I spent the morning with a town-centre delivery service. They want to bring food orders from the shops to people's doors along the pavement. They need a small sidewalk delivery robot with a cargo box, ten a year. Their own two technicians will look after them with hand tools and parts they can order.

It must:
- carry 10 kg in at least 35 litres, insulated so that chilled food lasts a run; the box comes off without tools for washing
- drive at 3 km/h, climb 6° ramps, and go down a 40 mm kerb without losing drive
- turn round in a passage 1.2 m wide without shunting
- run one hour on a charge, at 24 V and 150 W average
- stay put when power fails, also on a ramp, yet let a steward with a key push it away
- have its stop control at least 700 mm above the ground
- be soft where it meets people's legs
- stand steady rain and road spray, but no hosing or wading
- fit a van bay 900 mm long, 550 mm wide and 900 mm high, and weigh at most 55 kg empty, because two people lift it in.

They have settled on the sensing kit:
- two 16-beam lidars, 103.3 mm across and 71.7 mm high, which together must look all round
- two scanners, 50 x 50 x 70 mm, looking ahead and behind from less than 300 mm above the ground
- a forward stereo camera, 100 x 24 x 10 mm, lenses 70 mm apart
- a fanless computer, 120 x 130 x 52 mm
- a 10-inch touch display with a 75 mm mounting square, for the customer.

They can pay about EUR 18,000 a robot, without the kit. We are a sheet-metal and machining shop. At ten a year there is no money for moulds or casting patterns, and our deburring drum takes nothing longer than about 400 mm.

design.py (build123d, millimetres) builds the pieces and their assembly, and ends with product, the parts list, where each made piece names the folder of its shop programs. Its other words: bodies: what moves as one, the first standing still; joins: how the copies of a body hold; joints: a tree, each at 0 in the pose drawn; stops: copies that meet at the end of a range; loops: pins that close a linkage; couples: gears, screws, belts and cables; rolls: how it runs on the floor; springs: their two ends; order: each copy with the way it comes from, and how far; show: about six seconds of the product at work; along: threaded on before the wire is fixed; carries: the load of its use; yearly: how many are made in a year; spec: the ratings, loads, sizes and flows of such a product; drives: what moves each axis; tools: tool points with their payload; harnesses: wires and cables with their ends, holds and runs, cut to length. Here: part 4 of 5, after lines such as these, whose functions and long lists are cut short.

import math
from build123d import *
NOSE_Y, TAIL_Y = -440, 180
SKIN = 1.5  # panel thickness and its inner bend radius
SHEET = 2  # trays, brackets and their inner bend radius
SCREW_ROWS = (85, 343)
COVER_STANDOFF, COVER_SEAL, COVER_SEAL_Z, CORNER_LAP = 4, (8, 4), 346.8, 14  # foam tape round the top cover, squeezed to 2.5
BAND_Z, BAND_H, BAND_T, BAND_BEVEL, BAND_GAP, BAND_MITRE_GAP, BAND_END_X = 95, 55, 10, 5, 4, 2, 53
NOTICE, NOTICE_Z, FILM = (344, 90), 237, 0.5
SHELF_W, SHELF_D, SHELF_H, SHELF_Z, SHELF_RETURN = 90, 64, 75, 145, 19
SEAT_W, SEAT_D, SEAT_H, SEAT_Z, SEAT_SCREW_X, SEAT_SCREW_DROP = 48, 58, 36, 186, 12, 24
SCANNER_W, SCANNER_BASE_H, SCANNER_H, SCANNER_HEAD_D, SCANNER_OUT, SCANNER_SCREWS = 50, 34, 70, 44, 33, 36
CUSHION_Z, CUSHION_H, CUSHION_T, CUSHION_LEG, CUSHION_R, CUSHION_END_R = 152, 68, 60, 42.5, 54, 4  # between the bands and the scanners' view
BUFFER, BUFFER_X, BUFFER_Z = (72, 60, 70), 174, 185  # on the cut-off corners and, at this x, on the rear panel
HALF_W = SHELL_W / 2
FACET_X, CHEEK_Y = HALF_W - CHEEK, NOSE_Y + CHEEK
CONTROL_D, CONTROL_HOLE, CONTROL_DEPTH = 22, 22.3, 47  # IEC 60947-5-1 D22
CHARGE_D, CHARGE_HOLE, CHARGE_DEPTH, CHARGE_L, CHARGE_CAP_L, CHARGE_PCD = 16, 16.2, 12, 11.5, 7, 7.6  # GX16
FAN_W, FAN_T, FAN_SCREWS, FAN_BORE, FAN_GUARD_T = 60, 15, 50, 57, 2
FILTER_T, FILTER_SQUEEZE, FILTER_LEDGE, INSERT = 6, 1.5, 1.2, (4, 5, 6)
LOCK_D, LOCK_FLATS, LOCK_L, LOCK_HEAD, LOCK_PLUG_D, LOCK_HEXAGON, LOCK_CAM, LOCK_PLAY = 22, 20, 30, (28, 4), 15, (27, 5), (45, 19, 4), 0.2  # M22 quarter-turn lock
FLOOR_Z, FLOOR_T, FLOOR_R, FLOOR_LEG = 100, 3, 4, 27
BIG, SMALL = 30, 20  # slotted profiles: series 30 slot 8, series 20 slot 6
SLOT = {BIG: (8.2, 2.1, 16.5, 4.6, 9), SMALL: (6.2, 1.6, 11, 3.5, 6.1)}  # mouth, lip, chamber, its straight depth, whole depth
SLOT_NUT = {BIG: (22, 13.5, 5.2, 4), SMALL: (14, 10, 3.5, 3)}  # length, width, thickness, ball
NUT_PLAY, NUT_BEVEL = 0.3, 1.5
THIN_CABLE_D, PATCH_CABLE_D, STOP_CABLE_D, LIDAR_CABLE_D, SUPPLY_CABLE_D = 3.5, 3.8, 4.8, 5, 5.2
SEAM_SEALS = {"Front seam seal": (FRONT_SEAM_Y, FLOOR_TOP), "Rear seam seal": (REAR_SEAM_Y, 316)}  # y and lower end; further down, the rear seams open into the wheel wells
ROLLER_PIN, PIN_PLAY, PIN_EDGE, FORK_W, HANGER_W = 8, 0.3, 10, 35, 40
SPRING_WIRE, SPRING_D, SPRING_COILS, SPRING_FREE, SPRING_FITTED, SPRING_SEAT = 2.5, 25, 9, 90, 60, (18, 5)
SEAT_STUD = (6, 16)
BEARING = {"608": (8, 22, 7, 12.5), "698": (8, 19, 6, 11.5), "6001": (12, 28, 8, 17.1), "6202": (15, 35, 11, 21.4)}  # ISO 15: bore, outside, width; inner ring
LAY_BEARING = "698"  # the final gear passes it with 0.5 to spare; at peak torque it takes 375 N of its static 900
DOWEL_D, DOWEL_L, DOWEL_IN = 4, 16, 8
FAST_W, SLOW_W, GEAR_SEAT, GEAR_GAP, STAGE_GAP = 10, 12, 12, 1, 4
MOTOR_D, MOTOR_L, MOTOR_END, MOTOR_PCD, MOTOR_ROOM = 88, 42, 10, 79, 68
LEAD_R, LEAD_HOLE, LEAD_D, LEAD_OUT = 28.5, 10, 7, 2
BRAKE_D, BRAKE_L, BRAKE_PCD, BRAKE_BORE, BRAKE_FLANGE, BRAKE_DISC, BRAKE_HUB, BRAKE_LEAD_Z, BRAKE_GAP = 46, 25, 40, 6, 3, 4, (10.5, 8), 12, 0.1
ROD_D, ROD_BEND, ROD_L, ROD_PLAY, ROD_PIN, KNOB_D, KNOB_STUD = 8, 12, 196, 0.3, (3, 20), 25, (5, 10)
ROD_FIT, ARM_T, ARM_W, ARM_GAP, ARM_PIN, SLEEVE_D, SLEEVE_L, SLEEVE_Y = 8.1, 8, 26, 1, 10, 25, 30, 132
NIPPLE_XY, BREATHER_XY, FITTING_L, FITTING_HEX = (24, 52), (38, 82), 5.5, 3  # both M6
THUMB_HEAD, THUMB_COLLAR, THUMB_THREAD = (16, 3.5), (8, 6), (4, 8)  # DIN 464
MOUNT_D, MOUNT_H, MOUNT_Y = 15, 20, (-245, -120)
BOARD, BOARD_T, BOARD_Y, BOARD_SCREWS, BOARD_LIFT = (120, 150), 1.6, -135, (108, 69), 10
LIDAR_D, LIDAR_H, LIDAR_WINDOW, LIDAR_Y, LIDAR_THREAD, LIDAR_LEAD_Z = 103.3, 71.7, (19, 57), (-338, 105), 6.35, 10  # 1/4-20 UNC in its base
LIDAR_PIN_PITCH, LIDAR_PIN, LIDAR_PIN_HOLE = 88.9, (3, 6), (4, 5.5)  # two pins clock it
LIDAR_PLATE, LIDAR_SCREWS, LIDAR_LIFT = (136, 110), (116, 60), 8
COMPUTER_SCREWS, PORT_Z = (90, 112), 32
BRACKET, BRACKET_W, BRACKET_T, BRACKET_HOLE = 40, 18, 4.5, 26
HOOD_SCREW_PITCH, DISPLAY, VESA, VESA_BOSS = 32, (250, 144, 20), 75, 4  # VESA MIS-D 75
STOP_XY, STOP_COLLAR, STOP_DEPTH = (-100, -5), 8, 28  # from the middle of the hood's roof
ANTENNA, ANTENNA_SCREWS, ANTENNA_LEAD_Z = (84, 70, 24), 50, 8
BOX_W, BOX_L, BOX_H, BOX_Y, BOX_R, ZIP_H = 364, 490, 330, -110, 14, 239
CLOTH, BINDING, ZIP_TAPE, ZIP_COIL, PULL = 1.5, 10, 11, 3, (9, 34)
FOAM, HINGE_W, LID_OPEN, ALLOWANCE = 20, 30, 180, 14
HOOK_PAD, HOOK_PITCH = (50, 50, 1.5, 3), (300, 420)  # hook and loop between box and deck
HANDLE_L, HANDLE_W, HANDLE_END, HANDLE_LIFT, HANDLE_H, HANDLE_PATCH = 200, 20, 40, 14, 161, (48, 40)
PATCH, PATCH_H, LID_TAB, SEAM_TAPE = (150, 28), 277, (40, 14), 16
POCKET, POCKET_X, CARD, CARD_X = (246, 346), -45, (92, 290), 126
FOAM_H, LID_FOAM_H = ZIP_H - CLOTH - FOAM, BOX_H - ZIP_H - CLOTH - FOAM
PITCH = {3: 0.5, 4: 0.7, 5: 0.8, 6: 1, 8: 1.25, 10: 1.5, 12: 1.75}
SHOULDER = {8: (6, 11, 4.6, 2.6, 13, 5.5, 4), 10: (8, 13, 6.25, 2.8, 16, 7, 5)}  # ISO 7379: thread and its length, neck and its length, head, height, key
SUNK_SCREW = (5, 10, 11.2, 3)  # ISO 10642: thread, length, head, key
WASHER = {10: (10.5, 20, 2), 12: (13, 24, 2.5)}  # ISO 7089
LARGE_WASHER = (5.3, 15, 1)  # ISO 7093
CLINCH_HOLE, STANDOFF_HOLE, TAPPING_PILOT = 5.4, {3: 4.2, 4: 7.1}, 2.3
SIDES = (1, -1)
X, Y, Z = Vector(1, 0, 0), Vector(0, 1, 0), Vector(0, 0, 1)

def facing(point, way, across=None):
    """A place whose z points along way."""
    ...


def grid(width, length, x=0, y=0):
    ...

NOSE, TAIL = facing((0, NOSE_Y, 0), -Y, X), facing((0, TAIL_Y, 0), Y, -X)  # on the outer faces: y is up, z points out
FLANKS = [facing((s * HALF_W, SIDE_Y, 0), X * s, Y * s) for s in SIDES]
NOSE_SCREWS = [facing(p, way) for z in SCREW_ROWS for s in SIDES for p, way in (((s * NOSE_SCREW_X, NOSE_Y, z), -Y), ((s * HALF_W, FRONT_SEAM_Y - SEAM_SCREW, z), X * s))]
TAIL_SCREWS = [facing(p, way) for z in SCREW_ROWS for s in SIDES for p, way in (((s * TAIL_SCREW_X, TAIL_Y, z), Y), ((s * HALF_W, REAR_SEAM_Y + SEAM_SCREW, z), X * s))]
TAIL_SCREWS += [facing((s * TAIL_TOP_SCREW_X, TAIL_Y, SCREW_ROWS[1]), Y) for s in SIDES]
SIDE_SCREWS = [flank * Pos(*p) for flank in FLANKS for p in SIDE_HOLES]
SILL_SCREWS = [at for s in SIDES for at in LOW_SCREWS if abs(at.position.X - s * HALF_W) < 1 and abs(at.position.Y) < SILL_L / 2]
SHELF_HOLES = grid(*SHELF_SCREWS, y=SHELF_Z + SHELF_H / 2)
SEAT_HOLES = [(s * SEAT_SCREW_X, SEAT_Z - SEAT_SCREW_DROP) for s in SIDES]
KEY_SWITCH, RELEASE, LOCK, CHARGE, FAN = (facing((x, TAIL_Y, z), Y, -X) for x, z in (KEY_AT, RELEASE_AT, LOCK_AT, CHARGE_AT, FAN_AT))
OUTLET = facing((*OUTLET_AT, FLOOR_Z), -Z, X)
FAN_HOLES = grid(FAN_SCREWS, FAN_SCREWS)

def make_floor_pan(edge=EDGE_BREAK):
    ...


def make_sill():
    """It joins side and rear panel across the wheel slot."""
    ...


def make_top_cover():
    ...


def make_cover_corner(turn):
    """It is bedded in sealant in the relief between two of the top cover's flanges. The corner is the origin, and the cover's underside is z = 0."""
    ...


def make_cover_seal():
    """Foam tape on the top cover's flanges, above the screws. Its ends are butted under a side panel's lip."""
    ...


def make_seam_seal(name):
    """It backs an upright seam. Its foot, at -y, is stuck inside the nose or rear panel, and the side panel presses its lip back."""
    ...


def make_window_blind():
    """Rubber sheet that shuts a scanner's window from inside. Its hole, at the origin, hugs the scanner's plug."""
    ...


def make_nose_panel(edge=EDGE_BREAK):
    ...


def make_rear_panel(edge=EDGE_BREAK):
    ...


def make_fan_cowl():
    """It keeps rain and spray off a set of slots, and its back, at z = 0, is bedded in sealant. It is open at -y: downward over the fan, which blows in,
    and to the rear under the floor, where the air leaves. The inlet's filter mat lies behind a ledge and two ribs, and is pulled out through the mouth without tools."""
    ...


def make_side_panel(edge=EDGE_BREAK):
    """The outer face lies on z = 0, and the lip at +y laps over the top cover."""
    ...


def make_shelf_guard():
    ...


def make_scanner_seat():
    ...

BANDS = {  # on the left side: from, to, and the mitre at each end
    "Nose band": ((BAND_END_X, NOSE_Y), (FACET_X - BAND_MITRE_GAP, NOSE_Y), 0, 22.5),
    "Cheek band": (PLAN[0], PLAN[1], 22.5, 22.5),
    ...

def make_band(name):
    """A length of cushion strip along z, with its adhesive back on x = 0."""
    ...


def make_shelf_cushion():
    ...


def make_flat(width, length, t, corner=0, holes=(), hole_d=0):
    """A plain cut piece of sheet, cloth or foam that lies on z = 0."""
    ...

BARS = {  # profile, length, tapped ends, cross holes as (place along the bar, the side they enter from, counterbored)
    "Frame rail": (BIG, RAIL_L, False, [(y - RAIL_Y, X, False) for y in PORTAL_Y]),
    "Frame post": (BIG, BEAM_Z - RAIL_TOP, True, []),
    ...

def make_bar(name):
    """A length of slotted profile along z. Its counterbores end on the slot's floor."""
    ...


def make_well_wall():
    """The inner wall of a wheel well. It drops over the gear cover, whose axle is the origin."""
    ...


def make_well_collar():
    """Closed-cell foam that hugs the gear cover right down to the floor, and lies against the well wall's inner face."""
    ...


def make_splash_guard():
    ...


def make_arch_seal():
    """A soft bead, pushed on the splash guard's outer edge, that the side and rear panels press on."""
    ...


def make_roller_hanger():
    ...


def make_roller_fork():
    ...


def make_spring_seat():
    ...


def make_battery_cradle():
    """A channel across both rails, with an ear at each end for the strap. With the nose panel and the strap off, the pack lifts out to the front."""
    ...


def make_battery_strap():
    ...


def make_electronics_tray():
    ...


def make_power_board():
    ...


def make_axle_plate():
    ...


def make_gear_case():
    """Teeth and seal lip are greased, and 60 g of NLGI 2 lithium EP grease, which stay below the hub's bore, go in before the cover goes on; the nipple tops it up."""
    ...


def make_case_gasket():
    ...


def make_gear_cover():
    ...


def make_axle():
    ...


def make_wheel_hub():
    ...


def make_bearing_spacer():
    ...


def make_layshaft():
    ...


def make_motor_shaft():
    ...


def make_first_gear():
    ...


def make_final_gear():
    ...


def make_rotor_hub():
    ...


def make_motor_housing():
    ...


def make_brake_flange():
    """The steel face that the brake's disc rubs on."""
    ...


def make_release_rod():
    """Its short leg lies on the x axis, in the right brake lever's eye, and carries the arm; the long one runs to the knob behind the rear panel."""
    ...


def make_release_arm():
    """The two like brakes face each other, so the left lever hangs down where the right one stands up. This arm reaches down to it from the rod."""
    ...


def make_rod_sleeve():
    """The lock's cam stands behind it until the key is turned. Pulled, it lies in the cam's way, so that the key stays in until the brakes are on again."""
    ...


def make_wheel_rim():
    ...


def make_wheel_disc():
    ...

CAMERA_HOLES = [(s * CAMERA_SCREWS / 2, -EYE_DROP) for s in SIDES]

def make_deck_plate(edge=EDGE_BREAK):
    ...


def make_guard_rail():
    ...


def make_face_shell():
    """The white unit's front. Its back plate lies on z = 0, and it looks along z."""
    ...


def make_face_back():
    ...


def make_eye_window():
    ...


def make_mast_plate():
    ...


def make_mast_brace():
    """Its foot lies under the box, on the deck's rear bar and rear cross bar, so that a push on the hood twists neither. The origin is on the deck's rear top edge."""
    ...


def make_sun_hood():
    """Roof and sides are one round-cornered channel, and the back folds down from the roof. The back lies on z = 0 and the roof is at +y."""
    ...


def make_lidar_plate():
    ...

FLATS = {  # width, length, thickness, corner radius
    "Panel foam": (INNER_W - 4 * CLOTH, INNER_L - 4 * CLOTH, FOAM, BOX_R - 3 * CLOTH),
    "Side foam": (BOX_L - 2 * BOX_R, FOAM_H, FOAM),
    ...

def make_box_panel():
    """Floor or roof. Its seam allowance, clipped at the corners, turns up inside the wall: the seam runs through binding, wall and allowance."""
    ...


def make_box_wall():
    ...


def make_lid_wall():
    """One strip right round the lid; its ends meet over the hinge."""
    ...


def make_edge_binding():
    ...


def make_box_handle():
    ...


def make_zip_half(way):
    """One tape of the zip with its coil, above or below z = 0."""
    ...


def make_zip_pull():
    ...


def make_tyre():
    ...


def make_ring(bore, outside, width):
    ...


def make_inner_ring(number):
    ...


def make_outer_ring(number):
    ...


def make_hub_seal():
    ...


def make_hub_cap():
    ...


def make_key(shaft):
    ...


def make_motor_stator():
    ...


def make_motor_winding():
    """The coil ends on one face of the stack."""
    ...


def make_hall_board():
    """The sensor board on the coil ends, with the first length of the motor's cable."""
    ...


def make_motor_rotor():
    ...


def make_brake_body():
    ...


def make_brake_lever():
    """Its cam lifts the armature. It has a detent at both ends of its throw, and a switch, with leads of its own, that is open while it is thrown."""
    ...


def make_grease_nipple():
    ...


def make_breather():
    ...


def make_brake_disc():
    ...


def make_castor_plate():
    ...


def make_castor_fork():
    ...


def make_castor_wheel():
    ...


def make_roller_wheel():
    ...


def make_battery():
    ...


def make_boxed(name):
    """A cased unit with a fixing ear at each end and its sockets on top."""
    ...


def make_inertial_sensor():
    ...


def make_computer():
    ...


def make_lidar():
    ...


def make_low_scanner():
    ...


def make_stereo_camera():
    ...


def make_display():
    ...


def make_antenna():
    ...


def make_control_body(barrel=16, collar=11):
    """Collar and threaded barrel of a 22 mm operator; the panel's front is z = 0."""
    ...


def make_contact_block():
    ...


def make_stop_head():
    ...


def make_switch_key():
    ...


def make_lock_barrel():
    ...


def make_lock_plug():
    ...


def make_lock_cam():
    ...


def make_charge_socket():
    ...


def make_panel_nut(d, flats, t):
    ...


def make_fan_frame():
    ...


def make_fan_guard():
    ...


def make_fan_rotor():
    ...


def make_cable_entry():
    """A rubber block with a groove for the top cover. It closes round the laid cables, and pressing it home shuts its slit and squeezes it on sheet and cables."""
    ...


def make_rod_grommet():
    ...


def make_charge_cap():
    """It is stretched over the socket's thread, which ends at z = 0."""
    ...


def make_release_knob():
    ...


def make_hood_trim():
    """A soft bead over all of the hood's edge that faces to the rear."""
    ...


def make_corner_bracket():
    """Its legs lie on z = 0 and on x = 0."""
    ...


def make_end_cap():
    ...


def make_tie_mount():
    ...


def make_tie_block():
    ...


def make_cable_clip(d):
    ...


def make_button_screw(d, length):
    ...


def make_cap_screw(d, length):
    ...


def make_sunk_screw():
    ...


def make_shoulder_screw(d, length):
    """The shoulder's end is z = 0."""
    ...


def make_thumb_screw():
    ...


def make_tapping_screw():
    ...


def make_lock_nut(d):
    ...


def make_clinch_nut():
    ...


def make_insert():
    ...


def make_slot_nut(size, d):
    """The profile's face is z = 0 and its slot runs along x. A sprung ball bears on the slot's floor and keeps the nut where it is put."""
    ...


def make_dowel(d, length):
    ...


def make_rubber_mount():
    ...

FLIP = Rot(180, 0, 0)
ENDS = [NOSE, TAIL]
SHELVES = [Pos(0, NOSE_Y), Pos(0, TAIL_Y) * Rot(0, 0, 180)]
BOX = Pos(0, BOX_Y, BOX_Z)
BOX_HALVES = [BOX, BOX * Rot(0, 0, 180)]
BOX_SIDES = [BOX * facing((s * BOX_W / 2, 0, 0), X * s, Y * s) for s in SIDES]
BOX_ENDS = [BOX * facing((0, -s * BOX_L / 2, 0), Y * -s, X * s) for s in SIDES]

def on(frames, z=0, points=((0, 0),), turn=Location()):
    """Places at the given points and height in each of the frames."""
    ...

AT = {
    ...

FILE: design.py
    **{name: [facing((s * (HALF_W - SKIN), y, (z + COVER_SEAL_Z) / 2), Z * (s * j), X * s) for s in SIDES] for (name, (y, z)), j in zip(SEAM_SEALS.items(), SIDES)},
    "Sill": [facing((s * (HALF_W - SKIN), 0, SCREW_ROWS[0]), X * -s, Y) for s in SIDES],
    "Sill clinch nut": on(SILL_SCREWS, -SKIN - FLOOR_T, turn=FLIP),
    "Window blind": on(ENDS, -SKIN - SHEET, [(0, SEAT_Z + SCANNER_BASE_H / 2)]),

    "Panel screw": NOSE_SCREWS + TAIL_SCREWS + SIDE_SCREWS,
    "Notice plate": on(FLANKS[0], 0, [(0, NOTICE_Z)]),
    "Shelf guard": on(SHELVES, SHELF_Z + SHELF_H / 2),
    "Shelf clinch nut": on(ENDS, SKIN, SHELF_HOLES),
    "Scanner seat": on(SHELVES, SEAT_Z),
    "Seat clinch nut": on(ENDS, SHEET, SEAT_HOLES),
    "Shelf screw": on(ENDS, -SKIN, SHELF_HOLES + SEAT_HOLES, FLIP),
    "Low scanner": on(SHELVES, SEAT_Z, [(0, -SCANNER_OUT)]),
    "Scanner screw": on(SHELVES, SEAT_Z - SHEET, [(s * SCANNER_SCREWS / 2, -SCANNER_OUT) for s in SIDES], FLIP),
    "Shelf cushion": [at * Pos(s * SHELF_W / 2, -SHELF_D, CUSHION_Z) * Rot(0, 0, 45 + 45 * s) for at in SHELVES for s in SIDES],
    "Leg buffer": [facing((s * (FACET_X + HALF_W) / 2, (NOSE_Y + CHEEK_Y) / 2, BUFFER_Z), (s, -1, 0), (1, s, 0)) for s in SIDES]
    + on(TAIL, 0, [(s * BUFFER_X, BUFFER_Z) for s in SIDES]),
    **{name: [facing((s * a[0], a[1], BAND_Z + BAND_H / 2), (s * (b[0] - a[0]), b[1] - a[1], 0), (s * (b[1] - a[1]), a[0] - b[0], 0)) for s in SIDES] for name, (a, b, _, _) in BANDS.items()},
    "Rod grommet": [RELEASE],
    "Lock barrel": [LOCK],
    "Lock plug": [LOCK],
    "Lock cam": on(LOCK, -LOCK_L - LOCK_PLAY),
    "Lock barrel nut": on(LOCK, -SKIN, turn=FLIP),
    "Key switch body": [KEY_SWITCH],
    "Key switch lock": [KEY_SWITCH],
    "Key switch nut": on(KEY_SWITCH, -SKIN, turn=FLIP),
    "Key switch contacts": [KEY_SWITCH],
    "Charge socket": on(CHARGE, -SKIN),
    "Charge socket nut": [CHARGE],
    "Charge cap": on(CHARGE, CHARGE_L - SKIN),
    "Fan frame": on(FAN, -SKIN, turn=FLIP),
    "Fan rotor": on(FAN, -SKIN, turn=FLIP),
    "Fan cowl": [FAN, OUTLET],
    "Cowl insert": on([FAN, OUTLET], 0, FAN_HOLES, FLIP),
    "Fan screw": on(FAN, -SKIN - FAN_T - FAN_GUARD_T, FAN_HOLES, FLIP),
    "Fan guard": on(FAN, -SKIN - FAN_T, turn=FLIP),
    "Outlet screw": on(OUTLET, -FLOOR_T, FAN_HOLES, FLIP),
    # Cargo box; where body and lid share a piece, the body's copies come first
    "Hook pad": on(BOX, -2 * HOOK_PAD[2], grid(*HOOK_PITCH)),
    "Loop pad": on(BOX, -HOOK_PAD[2], grid(*HOOK_PITCH)),
    "Box panel": on(BOX) + on(BOX, BOX_H, turn=FLIP),
    "Panel foam": on(BOX, CLOTH) + on(BOX, BOX_H - CLOTH - FOAM),
    "Edge binding": on(BOX_HALVES) + on(BOX_HALVES, BOX_H - BINDING),
    "Box wall": on(BOX_HALVES),
    "Side foam": on(BOX_SIDES, -CLOTH - FOAM, [(0, ZIP_H - FOAM_H / 2)]),
    "End foam": on(BOX_ENDS, -CLOTH - FOAM, [(0, ZIP_H - FOAM_H / 2)]),
    "Seam tape": on(BOX_ENDS, 0, [(0, (ZIP_H - ZIP_TAPE + BINDING) / 2)]),
    "Handle patch": on(BOX_ENDS, 0, [(s * (HANDLE_L - HANDLE_END) / 2, HANDLE_H) for s in SIDES]),
    "Box handle": on(BOX_ENDS, CLOTH, [(0, HANDLE_H)]),
    "Zip lower tape": on(BOX, ZIP_H),
    "Zip upper tape": on(BOX, ZIP_H),
    "Zip pull": on(BOX_SIDES[0], ZIP_COIL, [(s * PULL[0] - SMALL, ZIP_H - 1.5 * ZIP_COIL) for s in SIDES]),
    "Lid hinge": on(BOX_SIDES[1], 0, [(0, ZIP_H)]),
    "Lid wall": on(BOX, ZIP_H + ZIP_COIL),
    "Lid seam tape": on(BOX_SIDES[1], 0, [(0, (BOX_H - BINDING + ZIP_H + HINGE_W / 2) / 2)]),
    "Lid tab": on(BOX_SIDES[0], 0, [(0, BOX_H - BINDING - LID_TAB[1] / 2)]),
    "Lid side foam": on(BOX_SIDES, -CLOTH - FOAM, [(0, ZIP_H + LID_FOAM_H / 2)]),
    "Lid end foam": on(BOX_ENDS, -CLOTH - FOAM, [(0, ZIP_H + LID_FOAM_H / 2)]),
    "Lid patch": on(BOX_ENDS, 0, [(0, PATCH_H)]),
    "Document sleeve": on(BOX, BOX_H, [(POCKET_X, 0)]),
    "Route card": on(BOX, BOX_H, [(CARD_X, 0)]),
}
AT["Guard screw"] = on(AT["Guard slot nut"], SHEET)
AT["Bracket screw"] = on(AT["Bracket slot nut"], BRACKET_T)
BEARINGS = {"Hub": "6202", "Layshaft": LAY_BEARING, "Pinion": "6001", "Tail": "608"}
AT.update({f"{name} bearing outer": AT[f"{name} bearing inner"] for name in BEARINGS})

# Every screw that has no lock nut is set with medium threadlocker, but for those that touch plastic. It also seals the axle's shank and the threads that open into the gear room.
# The screws and standoffs that pass through the top cover's roof are set in sealant.
BUTTON_SCREWS = {
    "Frame bolt": (8, 50), "Castor bolt": (8, 16), "Rail screw": (5, 10), "Guard screw": (5, 10), "Case screw": (4, 20), "Gear screw": (5, 20), "Cradle screw": (5, 10), "Roller bolt": (6, 12),
    "Controller screw": (4, 10), "Tray screw": (5, 8), "Unit screw": (4, 8), "Board screw": (3, 8), "Cover screw": (5, 8), "Lidar plate screw": (4, 8), "Computer screw": (4, 8),
    "Foot screw": (5, 30), "Bracket screw": (4, 10), "Tab screw": (4, 6), "Camera screw": (3, 8), "Face mount screw": (4, 10), "Outlet screw": (4, 10), "Mast foot screw": (5, 10),
    "Hood screw": (4, 6), "Display screw": (4, 8), "Antenna screw": (4, 8), "Panel screw": (4, 8), "Shelf screw": (4, 6), "Scanner screw": (3, 8), "Fan screw": (4, 25), "Seat screw": (6, 16),
}
CAP_SCREWS = {"Beam screw": (8, 40), "Plate screw": (6, 16), "Torque screw": (6, 20), "Wheel screw": (5, 16), "Motor screw": (4, 50), "Brake screw": (3, 35), "Deck screw": (5, 25), "Guard rail screw": (5, 25),
              "Mast screw": (5, 35)}
SHOULDER_SCREWS = {"Fork screw": (ROLLER_PIN, HANGER_W), "Roller screw": (ROLLER_PIN, FORK_W), "Lever screw": (ARM_PIN, ARM_T + 2 * ARM_GAP)}
LOCK_NUTS = {"Castor nut": 8, "Roller nut": 6, "Axle nut": 12, "Hub nut": 10, "Fork nut": 6, "Seat nut": 6, "Lever nut": 8, "Mast nut": 5}
SLOT_NUTS = {"Floor slot nut": (BIG, 5), "Plate slot nut": (BIG, 6), "Guard slot nut": (BIG, 5), "Rail slot nut": (BIG, 5), "Beam slot nut": (BIG, 5), "Roller slot nut": (BIG, 6),
             "Bracket slot nut": (SMALL, 4), "Deck slot nut": (SMALL, 4), "Mast slot nut": (SMALL, 4), "Mast foot nut": (SMALL, 5), "Brace slot nut": (SMALL, 5)}
CLINCH_NUTS = {"Floor clinch nut": "Floor pan", "Tray clinch nut": "Electronics tray", "Shelf clinch nut": "Shelf guard", "Seat clinch nut": "Scanner seat",
               "Sill clinch nut": "Sill", "Cradle clinch nut": "Battery cradle"}


def placed(name, piece):
    return [at * piece for at in AT[name]]


if __name__ == "__main__":
    assembly = Compound(children=[
        *placed("Floor pan", make_floor_pan()),  # Floor pan
        *placed("Floor clinch nut", make_clinch_nut()),  # Floor clinch nut
        *placed("Inlet filter", make_flat(*FLATS["Inlet filter"])),  # Inlet filter
        *placed("Frame rail", make_bar("Frame rail")),  # Frame rail
        *placed("Frame post", make_bar("Frame post")),  # Frame post
        *placed("Frame beam", make_bar("Frame beam")),  # Frame beam
        *placed("Frame bolt", make_button_screw(*BUTTON_SCREWS["Frame bolt"])),  # Frame bolt
        *placed("Floor slot nut", make_slot_nut(*SLOT_NUTS["Floor slot nut"])),  # Floor slot nut
        *placed("Rail screw", make_button_screw(*BUTTON_SCREWS["Rail screw"])),  # Rail screw
        *placed("Beam screw", make_cap_screw(*CAP_SCREWS["Beam screw"])),  # Beam screw
        *placed("Castor plate", make_castor_plate()),  # Castor plate
        *placed("Castor fork", make_castor_fork()),  # Castor fork
        *placed("Castor wheel", make_castor_wheel()),  # Castor wheel
        *placed("Castor bolt", make_button_screw(*BUTTON_SCREWS["Castor bolt"])),  # Castor bolt
        *placed("Castor nut", make_lock_nut(LOCK_NUTS["Castor nut"])),  # Castor nut
        *placed("Roller fork", make_roller_fork()),  # Roller fork
        *placed("Roller wheel", make_roller_wheel()),  # Roller wheel
        *placed("Roller bolt", make_button_screw(*BUTTON_SCREWS["Roller bolt"])),  # Roller bolt
        *placed("Roller nut", make_lock_nut(LOCK_NUTS["Roller nut"])),  # Roller nut
        *placed("Roller hanger", make_roller_hanger()),  # Roller hanger
        *placed("Roller slot nut", make_slot_nut(*SLOT_NUTS["Roller slot nut"])),  # Roller slot nut
        *placed("Roller screw", make_shoulder_screw(*SHOULDER_SCREWS["Roller screw"])),  # Roller screw
        *placed("Fork screw", make_shoulder_screw(*SHOULDER_SCREWS["Fork screw"])),  # Fork screw
        *placed("Fork nut", make_lock_nut(LOCK_NUTS["Fork nut"])),  # Fork nut
        *placed("Roller spring", make_ring(SPRING_D - 2 * SPRING_WIRE, SPRING_D, SPRING_FITTED)),  # Roller spring
        *placed("Spring seat", make_spring_seat()),  # Spring seat
        *placed("Seat screw", make_button_screw(*BUTTON_SCREWS["Seat screw"])),  # Seat screw
        *placed("Seat stud", make_dowel(*SEAT_STUD)),  # Seat stud
        *placed("Seat nut", make_lock_nut(LOCK_NUTS["Seat nut"])),  # Seat nut
        *placed("Splash guard", make_splash_guard()),  # Splash guard
        *placed("Well wall", make_well_wall()),  # Well wall
        *placed("Well collar", make_well_collar()),  # Well collar
        *placed("Arch seal", make_arch_seal()),  # Arch seal
        *placed("Guard slot nut", make_slot_nut(*SLOT_NUTS["Guard slot nut"])),  # Guard slot nut
        *placed("Axle plate", make_axle_plate()),  # Axle plate
        *placed("Plate slot nut", make_slot_nut(*SLOT_NUTS["Plate slot nut"])),  # Plate slot nut
        *placed("Plate screw", make_cap_screw(*CAP_SCREWS["Plate screw"])),  # Plate screw
        *placed("Torque screw", make_cap_screw(*CAP_SCREWS["Torque screw"])),  # Torque screw
        *placed("Gear case", make_gear_case()),  # Gear case
        *placed("Case dowel", make_dowel(DOWEL_D, DOWEL_L)),  # Case dowel
        *placed("Case gasket", make_case_gasket()),  # Case gasket
        *placed("Gear cover", make_gear_cover()),  # Gear cover
        *placed("Case screw", make_button_screw(*BUTTON_SCREWS["Case screw"])),  # Case screw
        *placed("Grease nipple", make_grease_nipple()),  # Grease nipple
        *placed("Breather", make_breather()),  # Breather
        *placed("Hub seal", make_hub_seal()),  # Hub seal
        *placed("Axle", make_axle()),  # Axle
        *placed("Axle washer", make_ring(*WASHER[12])),  # Axle washer
        *placed("Axle nut", make_lock_nut(LOCK_NUTS["Axle nut"])),  # Axle nut
        *placed("Hub washer", make_ring(*WASHER[10])),  # Hub washer
        *placed("Hub nut", make_lock_nut(LOCK_NUTS["Hub nut"])),  # Hub nut
        *placed("Wheel hub", make_wheel_hub()),  # Wheel hub
        *placed("Hub cap", make_hub_cap()),  # Hub cap
        *placed("Hub bearing inner", make_inner_ring(BEARINGS["Hub"])),  # Hub bearing inner
        *placed("Bearing spacer", make_bearing_spacer()),  # Bearing spacer
        *placed("Final gear", make_final_gear()),  # Final gear
        *placed("Gear screw", make_button_screw(*BUTTON_SCREWS["Gear screw"])),  # Gear screw
        *placed("Wheel disc", make_wheel_disc()),  # Wheel disc
        *placed("Wheel rim", make_wheel_rim()),  # Wheel rim
        *placed("Tyre", make_tyre()),  # Tyre
        *placed("Wheel screw", make_cap_screw(*CAP_SCREWS["Wheel screw"])),  # Wheel screw
        *placed("Layshaft", make_layshaft()),  # Layshaft
        *placed("First gear", make_first_gear()),  # First gear
        *placed("Gear key", make_key(GEAR_SEAT)),  # Gear key
        *placed("Layshaft bearing inner", make_inner_ring(BEARINGS["Layshaft"])),  # Layshaft bearing inner
        *placed("Motor housing", make_motor_housing()),  # Motor housing
        *placed("Motor screw", make_cap_screw(*CAP_SCREWS["Motor screw"])),  # Motor screw
        *placed("Motor stator", make_motor_stator()),  # Motor stator
        *placed("Motor winding", make_motor_winding()),  # Motor winding
        *placed("Hall board", make_hall_board()),  # Hall board
        *placed("Cable seal", make_ring(LEAD_D - 0.3, LEAD_HOLE + 0.3, MOTOR_END)),  # Cable seal
        *placed("Motor shaft", make_motor_shaft()),  # Motor shaft
        *placed("Rotor hub", make_rotor_hub()),  # Rotor hub
        *placed("Motor rotor", make_motor_rotor()),  # Motor rotor
        *placed("Rotor key", make_key(GEAR_SEAT)),  # Rotor key
        *placed("Pinion bearing inner", make_inner_ring(BEARINGS["Pinion"])),  # Pinion bearing inner
        *placed("Tail bearing inner", make_inner_ring(BEARINGS["Tail"])),  # Tail bearing inner
        *placed("Brake flange", make_brake_flange()),  # Brake flange
        *placed("Brake body", make_brake_body()),  # Brake body
        *placed("Brake disc", make_brake_disc()),  # Brake disc
        *placed("Brake key", make_key(BRAKE_BORE)),  # Brake key
        *placed("Brake screw", make_cap_screw(*CAP_SCREWS["Brake screw"])),  # Brake screw
        *placed("Brake lever", make_brake_lever()),  # Brake lever
        *placed("Release rod", make_release_rod()),  # Release rod
        *placed("Rod pin", make_ring(0.6 * ROD_PIN[0], *ROD_PIN)),  # Rod pin
        *placed("Release knob", make_release_knob()),  # Release knob
        *placed("Release arm", make_release_arm()),  # Release arm
        *placed("Lever screw", make_shoulder_screw(*SHOULDER_SCREWS["Lever screw"])),  # Lever screw
        *placed("Lever nut", make_lock_nut(LOCK_NUTS["Lever nut"])),  # Lever nut
        *placed("Rod sleeve", make_rod_sleeve()),  # Rod sleeve
        *placed("Battery cradle", make_battery_cradle()),  # Battery cradle
        *placed("Cradle clinch nut", make_clinch_nut()),  # Cradle clinch nut
        *placed("Cradle screw", make_button_screw(*BUTTON_SCREWS["Cradle screw"])),  # Cradle screw
        *placed("Battery pad", make_flat(*FLATS["Battery pad"])),  # Battery pad
        *placed("Battery", make_battery()),  # Battery
        *placed("Battery strap", make_battery_strap()),  # Battery strap
        *placed("Strap pad", make_flat(*FLATS["Strap pad"])),  # Strap pad
        *placed("Rail slot nut", make_slot_nut(*SLOT_NUTS["Rail slot nut"])),  # Rail slot nut
        *placed("Strap screw", make_thumb_screw()),  # Strap screw
        *placed("Controller screw", make_button_screw(*BUTTON_SCREWS["Controller screw"])),  # Controller screw
        *placed("Rubber mount", make_rubber_mount()),  # Rubber mount
        *placed("Electronics tray", make_electronics_tray()),  # Electronics tray
        *placed("Tray screw", make_button_screw(*BUTTON_SCREWS["Tray screw"])),  # Tray screw
        *placed("Tray clinch nut", make_clinch_nut()),  # Tray clinch nut
        *placed("Unit screw", make_button_screw(*BUTTON_SCREWS["Unit screw"])),  # Unit screw
        *placed("Board standoff", make_ring(3, STANDOFF_HOLE[3], BOARD_LIFT)),  # Board standoff
        *placed("Power board", make_power_board()),  # Power board
        *placed("Board screw", make_button_screw(*BUTTON_SCREWS["Board screw"])),  # Board screw
        *placed("Inertial sensor", make_inertial_sensor()),  # Inertial sensor
        *placed("Tie block", make_tie_block()),  # Tie block
        *placed("Tie mount", make_tie_mount()),  # Tie mount
        *placed("Wheel controller", make_boxed("Wheel controller")),  # Wheel controller
        *placed("Router", make_boxed("Router")),  # Router
        *placed("Lidar box", make_boxed("Lidar box")),  # Lidar box
        *placed("USB hub", make_boxed("USB hub")),  # USB hub
        *placed("Top cover", make_top_cover()),  # Top cover
        *placed("Cover standoff", make_ring(4, STANDOFF_HOLE[4], COVER_STANDOFF)),  # Cover standoff
        *placed("Nose corner", make_cover_corner(45)),  # Nose corner
        *placed("Tail corner", make_cover_corner(90)),  # Tail corner
        *placed("Cover seal", make_cover_seal()),  # Cover seal
        *placed("Beam slot nut", make_slot_nut(*SLOT_NUTS["Beam slot nut"])),  # Beam slot nut
        *placed("Cover screw", make_button_screw(*BUTTON_SCREWS["Cover screw"])),  # Cover screw
        *placed("Cable entry", make_cable_entry()),  # Cable entry
        *placed("Lidar standoff", make_ring(4, STANDOFF_HOLE[4], LIDAR_LIFT)),  # Lidar standoff
        *placed("Lidar plate", make_lidar_plate()),  # Lidar plate
        *placed("Lidar pin", make_dowel(*LIDAR_PIN)),  # Lidar pin
        *placed("Lidar plate screw", make_button_screw(*BUTTON_SCREWS["Lidar plate screw"])),  # Lidar plate screw
        *placed("Lidar", make_lidar()),  # Lidar
        *placed("Lidar window", make_ring(LIDAR_D - 8, LIDAR_D - 2, LIDAR_WINDOW[1] - LIDAR_WINDOW[0])),  # Lidar window
        *placed("Lidar screw", make_button_screw(LIDAR_THREAD, 8)),  # Lidar screw
        *placed("Computer", make_computer()),  # Computer
        *placed("Computer screw", make_button_screw(*BUTTON_SCREWS["Computer screw"])),  # Computer screw
        *placed("Foot rail", make_bar("Foot rail")),  # Foot rail
        *placed("Foot washer", make_ring(*LARGE_WASHER)),  # Foot washer
        *placed("Foot screw", make_button_screw(*BUTTON_SCREWS["Foot screw"])),  # Foot screw
        *placed("Deck post", make_bar("Deck post")),  # Deck post
        *placed("Deck cross bar", make_bar("Deck cross bar")),  # Deck cross bar
        *placed("Deck side bar", make_bar("Deck side bar")),  # Deck side bar
        *placed("Deck end bar", make_bar("Deck end bar")),  # Deck end bar
        *placed("Deck screw", make_cap_screw(*CAP_SCREWS["Deck screw"])),  # Deck screw
        *placed("Corner bracket", make_corner_bracket()),  # Corner bracket
        *placed("Bracket slot nut", make_slot_nut(*SLOT_NUTS["Bracket slot nut"])),  # Bracket slot nut
        *placed("Deck slot nut", make_slot_nut(*SLOT_NUTS["Deck slot nut"])),  # Deck slot nut
        *placed("Mast foot nut", make_slot_nut(*SLOT_NUTS["Mast foot nut"])),  # Mast foot nut
        *placed("Deck plate", make_deck_plate()),  # Deck plate
        *placed("Tab screw", make_button_screw(*BUTTON_SCREWS["Tab screw"])),  # Tab screw
        *placed("Guard rail", make_guard_rail()),  # Guard rail
        *placed("Guard rail screw", make_cap_screw(*CAP_SCREWS["Guard rail screw"])),  # Guard rail screw
        *placed("End cap", make_end_cap()),  # End cap
        *placed("Corner pad", make_flat(*FLATS["Corner pad"])),  # Corner pad
        *placed("Cable clip", make_cable_clip(THIN_CABLE_D)),  # Cable clip
        *placed("Lidar cable clip", make_cable_clip(LIDAR_CABLE_D)),  # Lidar cable clip
        *placed("Stop cable clip", make_cable_clip(STOP_CABLE_D)),  # Stop cable clip
        *placed("Face back", make_face_back()),  # Face back
        *placed("Face shell", make_face_shell()),  # Face shell
        *placed("Eye window", make_eye_window()),  # Eye window
        *placed("Stereo camera", make_stereo_camera()),  # Stereo camera
        *placed("Camera screw", make_button_screw(*BUTTON_SCREWS["Camera screw"])),  # Camera screw
        *placed("Face mount screw", make_button_screw(*BUTTON_SCREWS["Face mount screw"])),  # Face mount screw
        *placed("Face screw", make_tapping_screw()),  # Face screw
        *placed("Mast plate", make_mast_plate()),  # Mast plate
        *placed("Mast", make_bar("Mast")),  # Mast
        *placed("Mast slot nut", make_slot_nut(*SLOT_NUTS["Mast slot nut"])),  # Mast slot nut
        *placed("Mast screw", make_cap_screw(*CAP_SCREWS["Mast screw"])),  # Mast screw
        *placed("Mast nut", make_lock_nut(LOCK_NUTS["Mast nut"])),  # Mast nut
        *placed("Mast brace", make_mast_brace()),  # Mast brace
        *placed("Brace slot nut", make_slot_nut(*SLOT_NUTS["Brace slot nut"])),  # Brace slot nut
        *placed("Brace screw", make_sunk_screw()),  # Brace screw
        *placed("Mast foot screw", make_button_screw(*BUTTON_SCREWS["Mast foot screw"])),  # Mast foot screw
        *placed("Sun hood", make_sun_hood()),  # Sun hood
        *placed("Hood trim", make_hood_trim()),  # Hood trim
        *placed("Hood screw", make_button_screw(*BUTTON_SCREWS["Hood screw"])),  # Hood screw
        *placed("Display", make_display()),  # Display
        *placed("Display screw", make_button_screw(*BUTTON_SCREWS["Display screw"])),  # Display screw
        *placed("Antenna", make_antenna()),  # Antenna
        *placed("Antenna screw", make_button_screw(*BUTTON_SCREWS["Antenna screw"])),  # Antenna screw
        *placed("Nose panel", make_nose_panel()),  # Nose panel
        *placed("Rear panel", make_rear_panel()),  # Rear panel
        *placed("Side panel", make_side_panel()),  # Side panel
        *placed("Front seam seal", make_seam_seal("Front seam seal")),  # Front seam seal
        *placed("Rear seam seal", make_seam_seal("Rear seam seal")),  # Rear seam seal
        *placed("Sill", make_sill()),  # Sill
        *placed("Sill clinch nut", make_clinch_nut()),  # Sill clinch nut
        *placed("Window blind", make_window_blind()),  # Window blind
        *placed("Panel screw", make_button_screw(*BUTTON_SCREWS["Panel screw"])),  # Panel screw
        *placed("Notice plate", make_flat(*FLATS["Notice plate"])),  # Notice plate
        *placed("Lean notice", make_flat(*FLATS["Lean notice"])),  # Lean notice
        *placed("Shelf guard", make_shelf_guard()),  # Shelf guard
        *placed("Shelf clinch nut", make_clinch_nut()),  # Shelf clinch nut
        *placed("Scanner seat", make_scanner_seat()),  # Scanner seat
        *placed("Seat clinch nut", make_clinch_nut()),  # Seat clinch nut
        *placed("Shelf screw", make_button_screw(*BUTTON_SCREWS["Shelf screw"])),  # Shelf screw
        *placed("Low scanner", make_low_scanner()),  # Low scanner
        *placed("Scanner screw", make_button_screw(*BUTTON_SCREWS["Scanner screw"])),  # Scanner screw
        *placed("Shelf cushion", make_shelf_cushion()),  # Shelf cushion
        *placed("Leg buffer", make_flat(*FLATS["Leg buffer"])),  # Leg buffer
        *placed("Nose band", make_band("Nose band")),  # Nose band
        *placed("Cheek band", make_band("Cheek band")),  # Cheek band
        *placed("Shoulder band", make_band("Shoulder band")),  # Shoulder band
        *placed("Side band", make_band("Side band")),  # Side band
        *placed("Quarter band", make_band("Quarter band")),  # Quarter band
        *placed("Tail band", make_band("Tail band")),  # Tail band
        *placed("Stop button body", make_control_body(STOP_DEPTH, STOP_COLLAR)),  # Stop button body
        *placed("Stop button head", make_stop_head()),  # Stop button head
        *placed("Stop button nut", make_ring(CONTROL_D, 29, 6)),  # Stop button nut
        *placed("Rod grommet", make_rod_grommet()),  # Rod grommet
        *placed("Lock barrel", make_lock_barrel()),  # Lock barrel
        *placed("Lock plug", make_lock_plug()),  # Lock plug
        *placed("Lock cam", make_lock_cam()),  # Lock cam
        *placed("Lock barrel nut", make_panel_nut(LOCK_D, *LOCK_HEXAGON)),  # Lock barrel nut
        *placed("Key switch body", make_control_body()),  # Key switch body
        *placed("Key switch lock", make_switch_key()),  # Key switch lock
        *placed("Key switch nut", make_ring(CONTROL_D, 29, 6)),  # Key switch nut
        *placed("Key switch contacts", make_contact_block()),  # Key switch contacts
        *placed("Charge socket", make_charge_socket()),  # Charge socket
        *placed("Charge socket nut", make_panel_nut(CHARGE_D, 19, 2)),  # Charge socket nut
        *placed("Charge cap", make_charge_cap()),  # Charge cap
        *placed("Fan frame", make_fan_frame()),  # Fan frame
        *placed("Fan rotor", make_fan_rotor()),  # Fan rotor
        *placed("Fan cowl", make_fan_cowl()),  # Fan cowl
        *placed("Fan screw", make_button_screw(*BUTTON_SCREWS["Fan screw"])),  # Fan screw
        *placed("Fan guard", make_fan_guard()),  # Fan guard
        *placed("Cowl insert", make_insert()),  # Cowl insert
        *placed("Outlet screw", make_button_screw(*BUTTON_SCREWS["Outlet screw"])),  # Outlet screw
        *placed("Hook pad", make_flat(*HOOK_PAD)),  # Hook pad
        *placed("Loop pad", make_flat(*HOOK_PAD)),  # Loop pad
        *placed("Box panel", make_box_panel()),  # Box panel
        *placed("Panel foam", make_flat(*FLATS["Panel foam"])),  # Panel foam
        *placed("Edge binding", make_edge_binding()),  # Edge binding
        *placed("Box wall", make_box_wall()),  # Box wall
        *placed("Side foam", make_flat(*FLATS["Side foam"])),  # Side foam
        *placed("End foam", make_flat(*FLATS["End foam"])),  # End foam
        *placed("Seam tape", make_flat(*FLATS["Seam tape"])),  # Seam tape
        *placed("Handle patch", make_flat(*FLATS["Handle patch"])),  # Handle patch
        *placed("Box handle", make_box_handle()),  # Box handle
        *placed("Zip lower tape", make_zip_half(-1)),  # Zip lower tape
        *placed("Zip upper tape", make_zip_half(1)),  # Zip upper tape
        *placed("Zip pull", make_zip_pull()),  # Zip pull
        *placed("Lid hinge", make_flat(*FLATS["Lid hinge"])),  # Lid hinge
        *placed("Lid wall", make_lid_wall()),  # Lid wall
        *placed("Lid seam tape", make_flat(*FLATS["Lid seam tape"])),  # Lid seam tape
        *placed("Lid tab", make_flat(*FLATS["Lid tab"])),  # Lid tab
        *placed("Lid side foam", make_flat(*FLATS["Lid side foam"])),  # Lid side foam
        *placed("Lid end foam", make_flat(*FLATS["Lid end foam"])),  # Lid end foam
        *placed("Lid patch", make_flat(*FLATS["Lid patch"])),  # Lid patch
        *placed("Document sleeve", make_flat(*FLATS["Document sleeve"])),  # Document sleeve
        *placed("Route card", make_flat(*FLATS["Route card"])),  # Route card
        *placed("Guard screw", make_button_screw(*BUTTON_SCREWS["Guard screw"])),  # Guard screw
        *placed("Bracket screw", make_button_screw(*BUTTON_SCREWS["Bracket screw"])),  # Bracket screw
        *placed("Hub bearing outer", make_outer_ring(BEARINGS["Hub"])),  # Hub bearing outer
        *placed("Layshaft bearing outer", make_outer_ring(BEARINGS["Layshaft"])),  # Layshaft bearing outer
        *placed("Pinion bearing outer", make_outer_ring(BEARINGS["Pinion"])),  # Pinion bearing outer
        *placed("Tail bearing outer", make_outer_ring(BEARINGS["Tail"])),  # Tail bearing outer
    ])


# ---------------------------------------------------------------- Parts list

def thread(d, start, end, male=False, pitch=None):
    return {"male": male, "d": d, "pitch": pitch or PITCH[d], "from": list(start), "to": list(end)}


def tapped_feet(d, points):
    return [thread(d, (x, y, 0), (x, y, 8)) for x, y in points]


def bought(name, material, finish, grams, *threads):
    return {"bought": name, "material": material, "finish": finish, "grams": grams, **({"threads": list(threads)} if threads else {})}


SILVER, GREY, BLACK_CLOTH = "#aeaca2 paint", "#a3a8ac plastic", "#1d1d1f fabric"
MADE = [  # material, finish, pieces
    ("aluminium 5052-H32", SILVER, ["Nose panel", "Rear panel", "Side panel", "Top cover", "Shelf guard"]),
    ("aluminium 5052-H32", "aluminium", ["Floor pan", "Sill", "Battery cradle", "Battery strap", "Electronics tray", "Scanner seat", "Lidar plate", "Deck plate", "Wheel disc", "Mast brace"]),
    ("aluminium 5052-H32", "white paint", ["Sun hood"]),
    ("aluminium 6063-T6", "aluminium", [*BARS, "Wheel rim"]),
    ("aluminium 6061-T6", "aluminium", ["Axle plate", "Gear case", "Gear cover", "Motor housing", "Mast plate", "Release arm", "Rod sleeve", "Spring seat"]),
    ("alloy steel 42CrMo4", "steel", ["Layshaft", "Motor shaft", "First gear", "Final gear"]),
    ("alloy steel 42CrMo4", "zinc steel", ["Axle", "Wheel hub"]),
    ("steel C45", "steel", ["Bearing spacer", "Rotor hub"]),
    ("steel DC01", "steel", ["Brake flange"]),
    ("steel DC01", "zinc steel", ["Roller hanger", "Roller fork"]),
    ("stainless steel 304", "chrome", ["Guard rail"]),
    ("stainless steel 304", "stainless steel", ["Release rod", "Roller spring"]),
    ("PP", "black plastic", ["Splash guard", "Well wall"]),
    ("ABS", "black plastic", ["Battery pad"]),
    ("PA12", "white plastic", ["Face shell", "Face back"]),
    ("PA12", GREY, ["Fan cowl", "Nose corner", "Tail corner"]),
    ("rubber EPDM", "black rubber", ["Window blind"]),
    ("foam", "black plastic", ["Inlet filter", "Well collar"]),
    ("acrylic", "#101014 plastic", ["Eye window"]),
    ("PET", "#e2bd32 plastic", ["Notice plate", "Lean notice"]),
    ("PET", "white plastic", ["Document sleeve", "Route card"]),
    ("card", "#4d6a58 card", ["Case gasket"]),
    ("foam", GREY, [*BANDS, "Shelf cushion", "Leg buffer", "Corner pad", "Strap pad"]),
    ("foam", "#c9cbd0 plastic", ["Panel foam", "Side foam", "End foam", "Lid side foam", "Lid end foam"]),  # faced with foil
    ("fabric", BLACK_CLOTH, ["Box panel", "Box wall", "Lid wall", "Lid hinge"]),
    ("fabric", "#0e0e0f fabric", ["Edge binding", "Seam tape", "Lid seam tape", "Handle patch", "Box handle", "Lid patch", "Lid tab"]),
    ("FR4", "green", ["Power board"]),
]
MOTOR = "frameless torque motor 70 x 10, bore 40, 0.75 N m, 24 V 120 W winding, Hall sensors"
BRAKE = "spring-applied brake 0.5 N m, 12 V 7 W, bore 6, 46 x 25, with detented hand release lever and its switch"
CASTOR = "swivel castor, top plate 77 x 67, 75 x 25 black rubber, 60 kg"
RELEASE_LOCK = "quarter-turn cam lock M22 x 30, steel cam 45 x 19 x 4, IP65, key free only when locked"
LIDAR = "16-beam lidar puck 103 x 72, 12 V 8 W"
STOP_BUTTON = "emergency stop switch 22 mm, 40 mm mushroom, twist release, 2 NC 3 A, potted, IP67, with cable"
MAIN_SWITCH = "key switch 22 mm, 2 positions, maintained, 1 NO 10 A"
CHARGE_SOCKET = "GX16 panel socket, 3 pins, 7 A"
FAN_UNIT = "axial fan 60 x 60 x 15, 12 V 1.6 W"
ZIP = "coil zip no. 8, 1200 mm, two sliders"
HOOK_AND_LOOP = "hook-and-loop fastener 50 x 50, adhesive hook and sew-on loop"
FOOT_SCREW = "button head screw M5 x 30 with captive washer 15 x 1, stainless"
BEARING_GRAMS = {"608": (3, 9), "698": (2, 5.2), "6001": (6, 16), "6202": (13, 32)}
PIECES = {
    **{name: {"folder": name.lower().replace(" ", "_"), "material": material, "finish": finish} for material, finish, names in MADE for name in names},
    **{name: {"bought": f"ISO7380 M{d}x{length}", "finish": "stainless steel"} for name, (d, length) in BUTTON_SCREWS.items()},

    **{name: {"bought": f"ISO4762 M{d}x{length}", "finish": "stainless steel"} for name, (d, length) in CAP_SCREWS.items()},
    **{name: {"bought": f"ISO7040 M{d}"} for name, d in LOCK_NUTS.items()},
    **{name: {"bought": "CLINCH M4"} for name in CLINCH_NUTS},
    **{name: bought(f"T-slot nut M{d} with sprung ball, for profile {size}, steel", "mild steel", "zinc steel", {BIG: 12.5, SMALL: 4}[size],
                    thread(d, (0, 0, -NUT_PLAY), (0, 0, -SLOT[size][1] - SLOT_NUT[size][2]))) for name, (size, d) in SLOT_NUTS.items()},
    **{f"{name} bearing {part}": bought("deep groove ball bearing {}-2RS, {} x {} x {}, two lip seals".format(number, *BEARING[number]), "bearing steel 100Cr6", "steel", grams)
       for name, number in BEARINGS.items() for part, grams in zip(("inner", "outer"), BEARING_GRAMS[number])},
    **{name: bought(f"shoulder screw {d} x {length}, M{SHOULDER[d][0]}, ISO 7379, stainless", "stainless steel", "stainless steel", grams,
                    thread(SHOULDER[d][0], (0, 0, -SHOULDER[d][3]), (0, 0, -SHOULDER[d][1]), True)) for (name, (d, length)), grams in zip(SHOULDER_SCREWS.items(), (23, 21, 20.4))},
    "Brace screw": {"bought": "ISO10642 M{}x{}".format(*SUNK_SCREW), "finish": "stainless steel"},
    "Seat stud": {"bought": "STUD M{}x{}".format(*SEAT_STUD)},
    "Cowl insert": {"bought": f"INSERT M{INSERT[0]}x{INSERT[2]}"},
    "Cover standoff": {"bought": f"STANDOFF M4x{COVER_STANDOFF}"},
    "Axle washer": {"bought": "ISO7089 M12"},
    "Hub washer": {"bought": "ISO7089 M10"},
    "Case dowel": {"bought": f"ISO2338 {DOWEL_D}x{DOWEL_L}"},
    "Board standoff": {"bought": f"STANDOFF M3x{BOARD_LIFT}"},
    "Lidar standoff": {"bought": f"STANDOFF M4x{LIDAR_LIFT}"},
    "Foot screw": bought(FOOT_SCREW, "stainless steel", "stainless steel", 5, thread(5, (0, 0, -2 * LARGE_WASHER[2]), (0, 0, -BUTTON_SCREWS["Foot screw"][1]), True)),
    "Foot washer": bought(FOOT_SCREW, "stainless steel", "stainless steel", 1.2),
    "Strap screw": bought("knurled thumb screw M4 x 8, with collar, head 16 x 9.5", "stainless steel 303", "stainless steel", 8.4, thread(THUMB_THREAD[0], (0, 0, 0), (0, 0, -THUMB_THREAD[1]), True)),
    "Grease nipple": bought("straight cone-head grease nipple M6", "zinc steel", "zinc steel", 3.1, thread(6, (0, 0, 0), (0, 0, -FITTING_L), True)),
    "Breather": bought("breather plug M6, sintered bronze", "brass", "brass", 3.4, thread(6, (0, 0, 0), (0, 0, -FITTING_L), True)),
    "Lidar pin": bought("self-clinching pilot pin 3 x 6, knurled head", "stainless steel", "stainless steel", 0.4),
    "Face screw": {"bought": "TAPPING 2.9x9.5"},
    "Lidar screw": bought("button head screw 1/4-20 UNC x 5/16", "stainless steel", "stainless steel", 3, thread(LIDAR_THREAD, (0, 0, 0), (0, 0, -8), True, 1.27)),
    "Gear key": bought("parallel key DIN6885 A 4 x 4 x 8, steel C45", "steel C45", "steel", 0.9),
    "Rotor key": bought("parallel key DIN6885 A 4 x 4 x 8, steel C45", "steel C45", "steel", 0.9),
    "Brake key": bought("parallel key DIN6885 A 2 x 2 x 8, steel C45", "steel C45", "steel", 0.24),
    "Hub seal": bought("rotary shaft seal 60 x 80 x 8, type A, nbr", "rubber", "black rubber", 38.7),
    "Cable seal": bought("cable sealing sleeve 7 x 10 x 10, NBR", "rubber", "black rubber", 0.5),
    "Tyre": bought("puncture-proof wheelchair tyre 300 x 38, ribbed, grey", "rubber", "#8f949c rubber", 850),
    "Motor stator": bought(MOTOR, "laminated silicon steel", "steel", 89),
    "Motor winding": bought(MOTOR, "copper, potted", "copper", 51),
    "Hall board": bought(MOTOR, "glass-epoxy board", "green", 8),
    "Motor rotor": bought(MOTOR, "steel ring with neodymium magnets", "nickel", 72),
    "Brake body": bought(BRAKE, "mild steel S235", "zinc steel", 177),
    "Brake disc": bought(BRAKE, "steel hub, aluminium disc with linings", "black", 13),
    "Brake lever": bought(BRAKE, "mild steel S235", "zinc steel", 42),
    "Rod pin": bought("coiled spring pin 3 x 20, stainless", "stainless steel", "stainless steel", 0.75),
    "Rod grommet": bought("rubber grommet for a 14 mm hole, 14 x 8, 1.5 mm panel", "rubber", "black rubber", 1.25),
    "Lock barrel": bought(RELEASE_LOCK, "zinc die-cast", "chrome", 48, thread(LOCK_D, (0, 0, 0), (0, 0, -LOCK_L), True, 1.5)),
    "Lock plug": bought(RELEASE_LOCK, "zinc die-cast", "chrome", 37),
    "Lock cam": bought(RELEASE_LOCK, "zinc steel", "zinc steel", 34),
    "Lock barrel nut": bought(RELEASE_LOCK, "zinc steel", "zinc steel", 10, thread(LOCK_D, (0, 0, 0), (0, 0, LOCK_HEXAGON[1]), pitch=1.5)),
    "Hub cap": bought("end cap seal VK 35 x 7, NBR over steel", "rubber", "black rubber", 9),
    "Cover seal": bought("self-adhesive sealing tape 8 x 4, closed-cell EPDM foam, grey, 1950 mm", "foam", "#a3a8ac rubber", 9),
    "Front seam seal": bought("self-adhesive lip seal 14 x 1.5, EPDM, 244 mm", "rubber", "black rubber", 6),
    "Rear seam seal": bought("self-adhesive lip seal 14 x 1.5, EPDM, 33 mm", "rubber", "black rubber", 0.8),
    "Arch seal": bought("clip-on edge seal for 2 mm sheet, 8 mm bead, 690 mm, EPDM sponge", "rubber", "black rubber", 20),
    "Release knob": bought("ball knob 25 mm with stud M5 x 10, black", "bakelite", "black plastic", 13, thread(KNOB_STUD[0], (0, 0, 0), (0, 0, -KNOB_STUD[1]), True)),
    "Castor plate": bought(CASTOR, "zinc steel", "zinc steel", 153),
    "Castor fork": bought(CASTOR, "zinc steel", "zinc steel", 194),
    "Castor wheel": bought(CASTOR, "rubber", "black rubber", 92),
    "Roller wheel": bought("anti-tip roller 40 x 28, plain bore 8, polyamide, 60 kg", "PA6", "black plastic", 33),
    "Battery": bought("lithium-ion battery pack 25.2 V 11.2 Ah with BMS protection, thermistor and 20 A fuse", "ABS", "dark grey plastic", 3600),
    "Wheel controller": bought("two-channel brushless motor controller 24 V, 2 x 15 A, serial", "aluminium", "#27496d paint", 650),
    "Router": bought("Ethernet router, 3 ports, 12 V 5 W", "aluminium", "dark grey paint", 320),
    "Lidar box": bought("lidar interface box, 12 V, Ethernet", "ABS", "grey plastic", 110),
    "USB hub": bought("industrial USB hub, 12 V supply, 0.9 A a port", "aluminium", "black paint", 120),
    "Inertial sensor": bought("6-axis inertial sensor, USB, 5 V", "aluminium", "#c8641e paint", 35),
    "Computer": bought("fanless embedded computer, 9 to 36 V 40 W, IP65, M12 sockets, with LTE modem and 5 V serial port", "aluminium", "black paint", 1400, *tapped_feet(4, grid(*COMPUTER_SCREWS))),
    "Lidar": bought(LIDAR, "aluminium", "aluminium", 790, thread(LIDAR_THREAD, (0, 0, 0), (0, 0, 8), pitch=1.27)),
    "Lidar window": bought(LIDAR, "PC", "#10243a plastic", 40),
    "Low scanner": bought("2D laser scanner 50 x 50 x 70, 240 degrees, USB, 5 V 2.5 W", "PC", "black plastic", 160, *tapped_feet(3, [(s * SCANNER_SCREWS / 2, 0) for s in SIDES])),
    "Stereo camera": bought("stereo camera module, 70 mm baseline, USB lead with M12 plug, 5 V 2 W", "aluminium", "black paint", 60, *tapped_feet(3, [(x, 0) for x, _ in CAMERA_HOLES])),
    "Display": bought("10 inch touch display, USB-C, 5 V 6 W, VESA 75", "ABS", "black plastic", 700, *tapped_feet(4, grid(VESA, VESA))),
    "Antenna": bought("LTE antenna with coax lead", "ASA", "white plastic", 140, *tapped_feet(4, [(s * ANTENNA_SCREWS / 2, 0) for s in SIDES])),
    "Stop button body": bought(STOP_BUTTON, "PA6", "yellow plastic", 24, thread(CONTROL_D, (0, 0, -STOP_DEPTH), (0, 0, 0), True, 1.5)),
    "Stop button head": bought(STOP_BUTTON, "PA6", "red plastic", 14),
    "Stop button nut": bought(STOP_BUTTON, "PA6", "grey plastic", 4, thread(CONTROL_D, (0, 0, 0), (0, 0, 6), pitch=1.5)),
    "Key switch body": bought(MAIN_SWITCH, "PA6", "black plastic", 12, thread(CONTROL_D, (0, 0, -16), (0, 0, 0), True, 1.5)),
    "Key switch lock": bought(MAIN_SWITCH, "zinc", "chrome", 14),
    "Key switch nut": bought(MAIN_SWITCH, "PA6", "grey plastic", 4, thread(CONTROL_D, (0, 0, 0), (0, 0, 6), pitch=1.5)),
    "Key switch contacts": bought(MAIN_SWITCH, "PA6", "grey plastic", 20),
    "Charge socket": bought(CHARGE_SOCKET, "zinc", "nickel", 12, thread(CHARGE_D, (0, 0, 0), (0, 0, CHARGE_L), True, 1)),
    "Charge socket nut": bought(CHARGE_SOCKET, "brass", "nickel", 1.4, thread(CHARGE_D, (0, 0, 0), (0, 0, 2), pitch=1)),
    "Charge cap": bought("push-on rubber dust cap, 16 mm", "rubber", "black rubber", 2),
    "Fan frame": bought(FAN_UNIT, "PBT", "black plastic", 24),
    "Fan rotor": bought(FAN_UNIT, "PBT", "dark grey plastic", 17),
    "Fan guard": bought("finger guard 60 x 60, plastic", "PA6", "black plastic", 4),
    "Zip lower tape": bought(ZIP, "fabric", "#0e0e0f fabric", 14),
    "Zip upper tape": bought(ZIP, "fabric", "#0e0e0f fabric", 14),
    "Zip pull": bought(ZIP, "zinc", "blackened steel", 5),
    "Hook pad": bought(HOOK_AND_LOOP, "fabric", "#0e0e0f fabric", 1.3),
    "Loop pad": bought(HOOK_AND_LOOP, "fabric", "#0e0e0f fabric", 0.9),
    "Cable entry": bought("split sealing grommet for six cables, cut-out 150 x 22, EPDM", "rubber", "black rubber", 36),
    "Hood trim": bought("self-adhesive edge trim for 2 mm sheet, 8 mm bead, 680 mm, white EPDM", "rubber", "white rubber", 34),
    "Corner bracket": bought("die-cast corner bracket 40 x 40 x 18 for profile 20", "aluminium", "aluminium", 22),
    "End cap": bought("end cap for profile 20 x 20, ribbed pin", "TPE", "black plastic", 1.4),
    "Cable clip": bought("push-in cable clip 3.5 mm for slot 6", "PA6", "black plastic", 1.5),
    "Lidar cable clip": bought("push-in cable clip 5 mm for slot 6", "PA6", "black plastic", 1.4),
    "Stop cable clip": bought("push-in cable clip 4.8 mm for slot 6", "PA6", "black plastic", 1.4),
    "Tie mount": bought("self-adhesive cable tie mount 16 x 8", "PA6", "black plastic", 0.7),
    "Tie block": bought("push-in cable tie block for slot 8", "PA6", "black plastic", 1),
    "Rubber mount": bought("vibration mount 15 x 20 M5, stud 8 mm and tapped hole", "steel ends bonded to NR", "black rubber", 11,
                           thread(5, (0, 0, 0), (0, 0, -8), True), thread(5, (0, 0, MOUNT_H), (0, 0, MOUNT_H - 7))),
}


def every(*names):
    return [f"{name}-{k + 1}" for name in names for k in range(len(AT[name]))]


def half(k, *names):
    """The first (0) or second (1) half of each piece's copies: left or right, front or rear, box or lid."""
    return [copy for name in names for copy in every(name)[k * len(AT[name]) // 2:(k + 1) * len(AT[name]) // 2]]


def plane_of(copy):
    name, _, number = copy.rpartition("-")
    return Plane(AT[name][int(number) - 1])


def xyz(vector):
    return [round(v, 3) + 0.0 for v in Vector(vector)]


# ---------------------------------------------------------------- Joins, bodies and joints

def joined(name, host, how):
    """Each copy of a piece with its host; the copies are shared out evenly among the hosts."""
    copies, hosts = every(name), every(host)
    return [[copy, hosts[k * len(hosts) // len(copies)], how] for k, copy in enumerate(copies)]
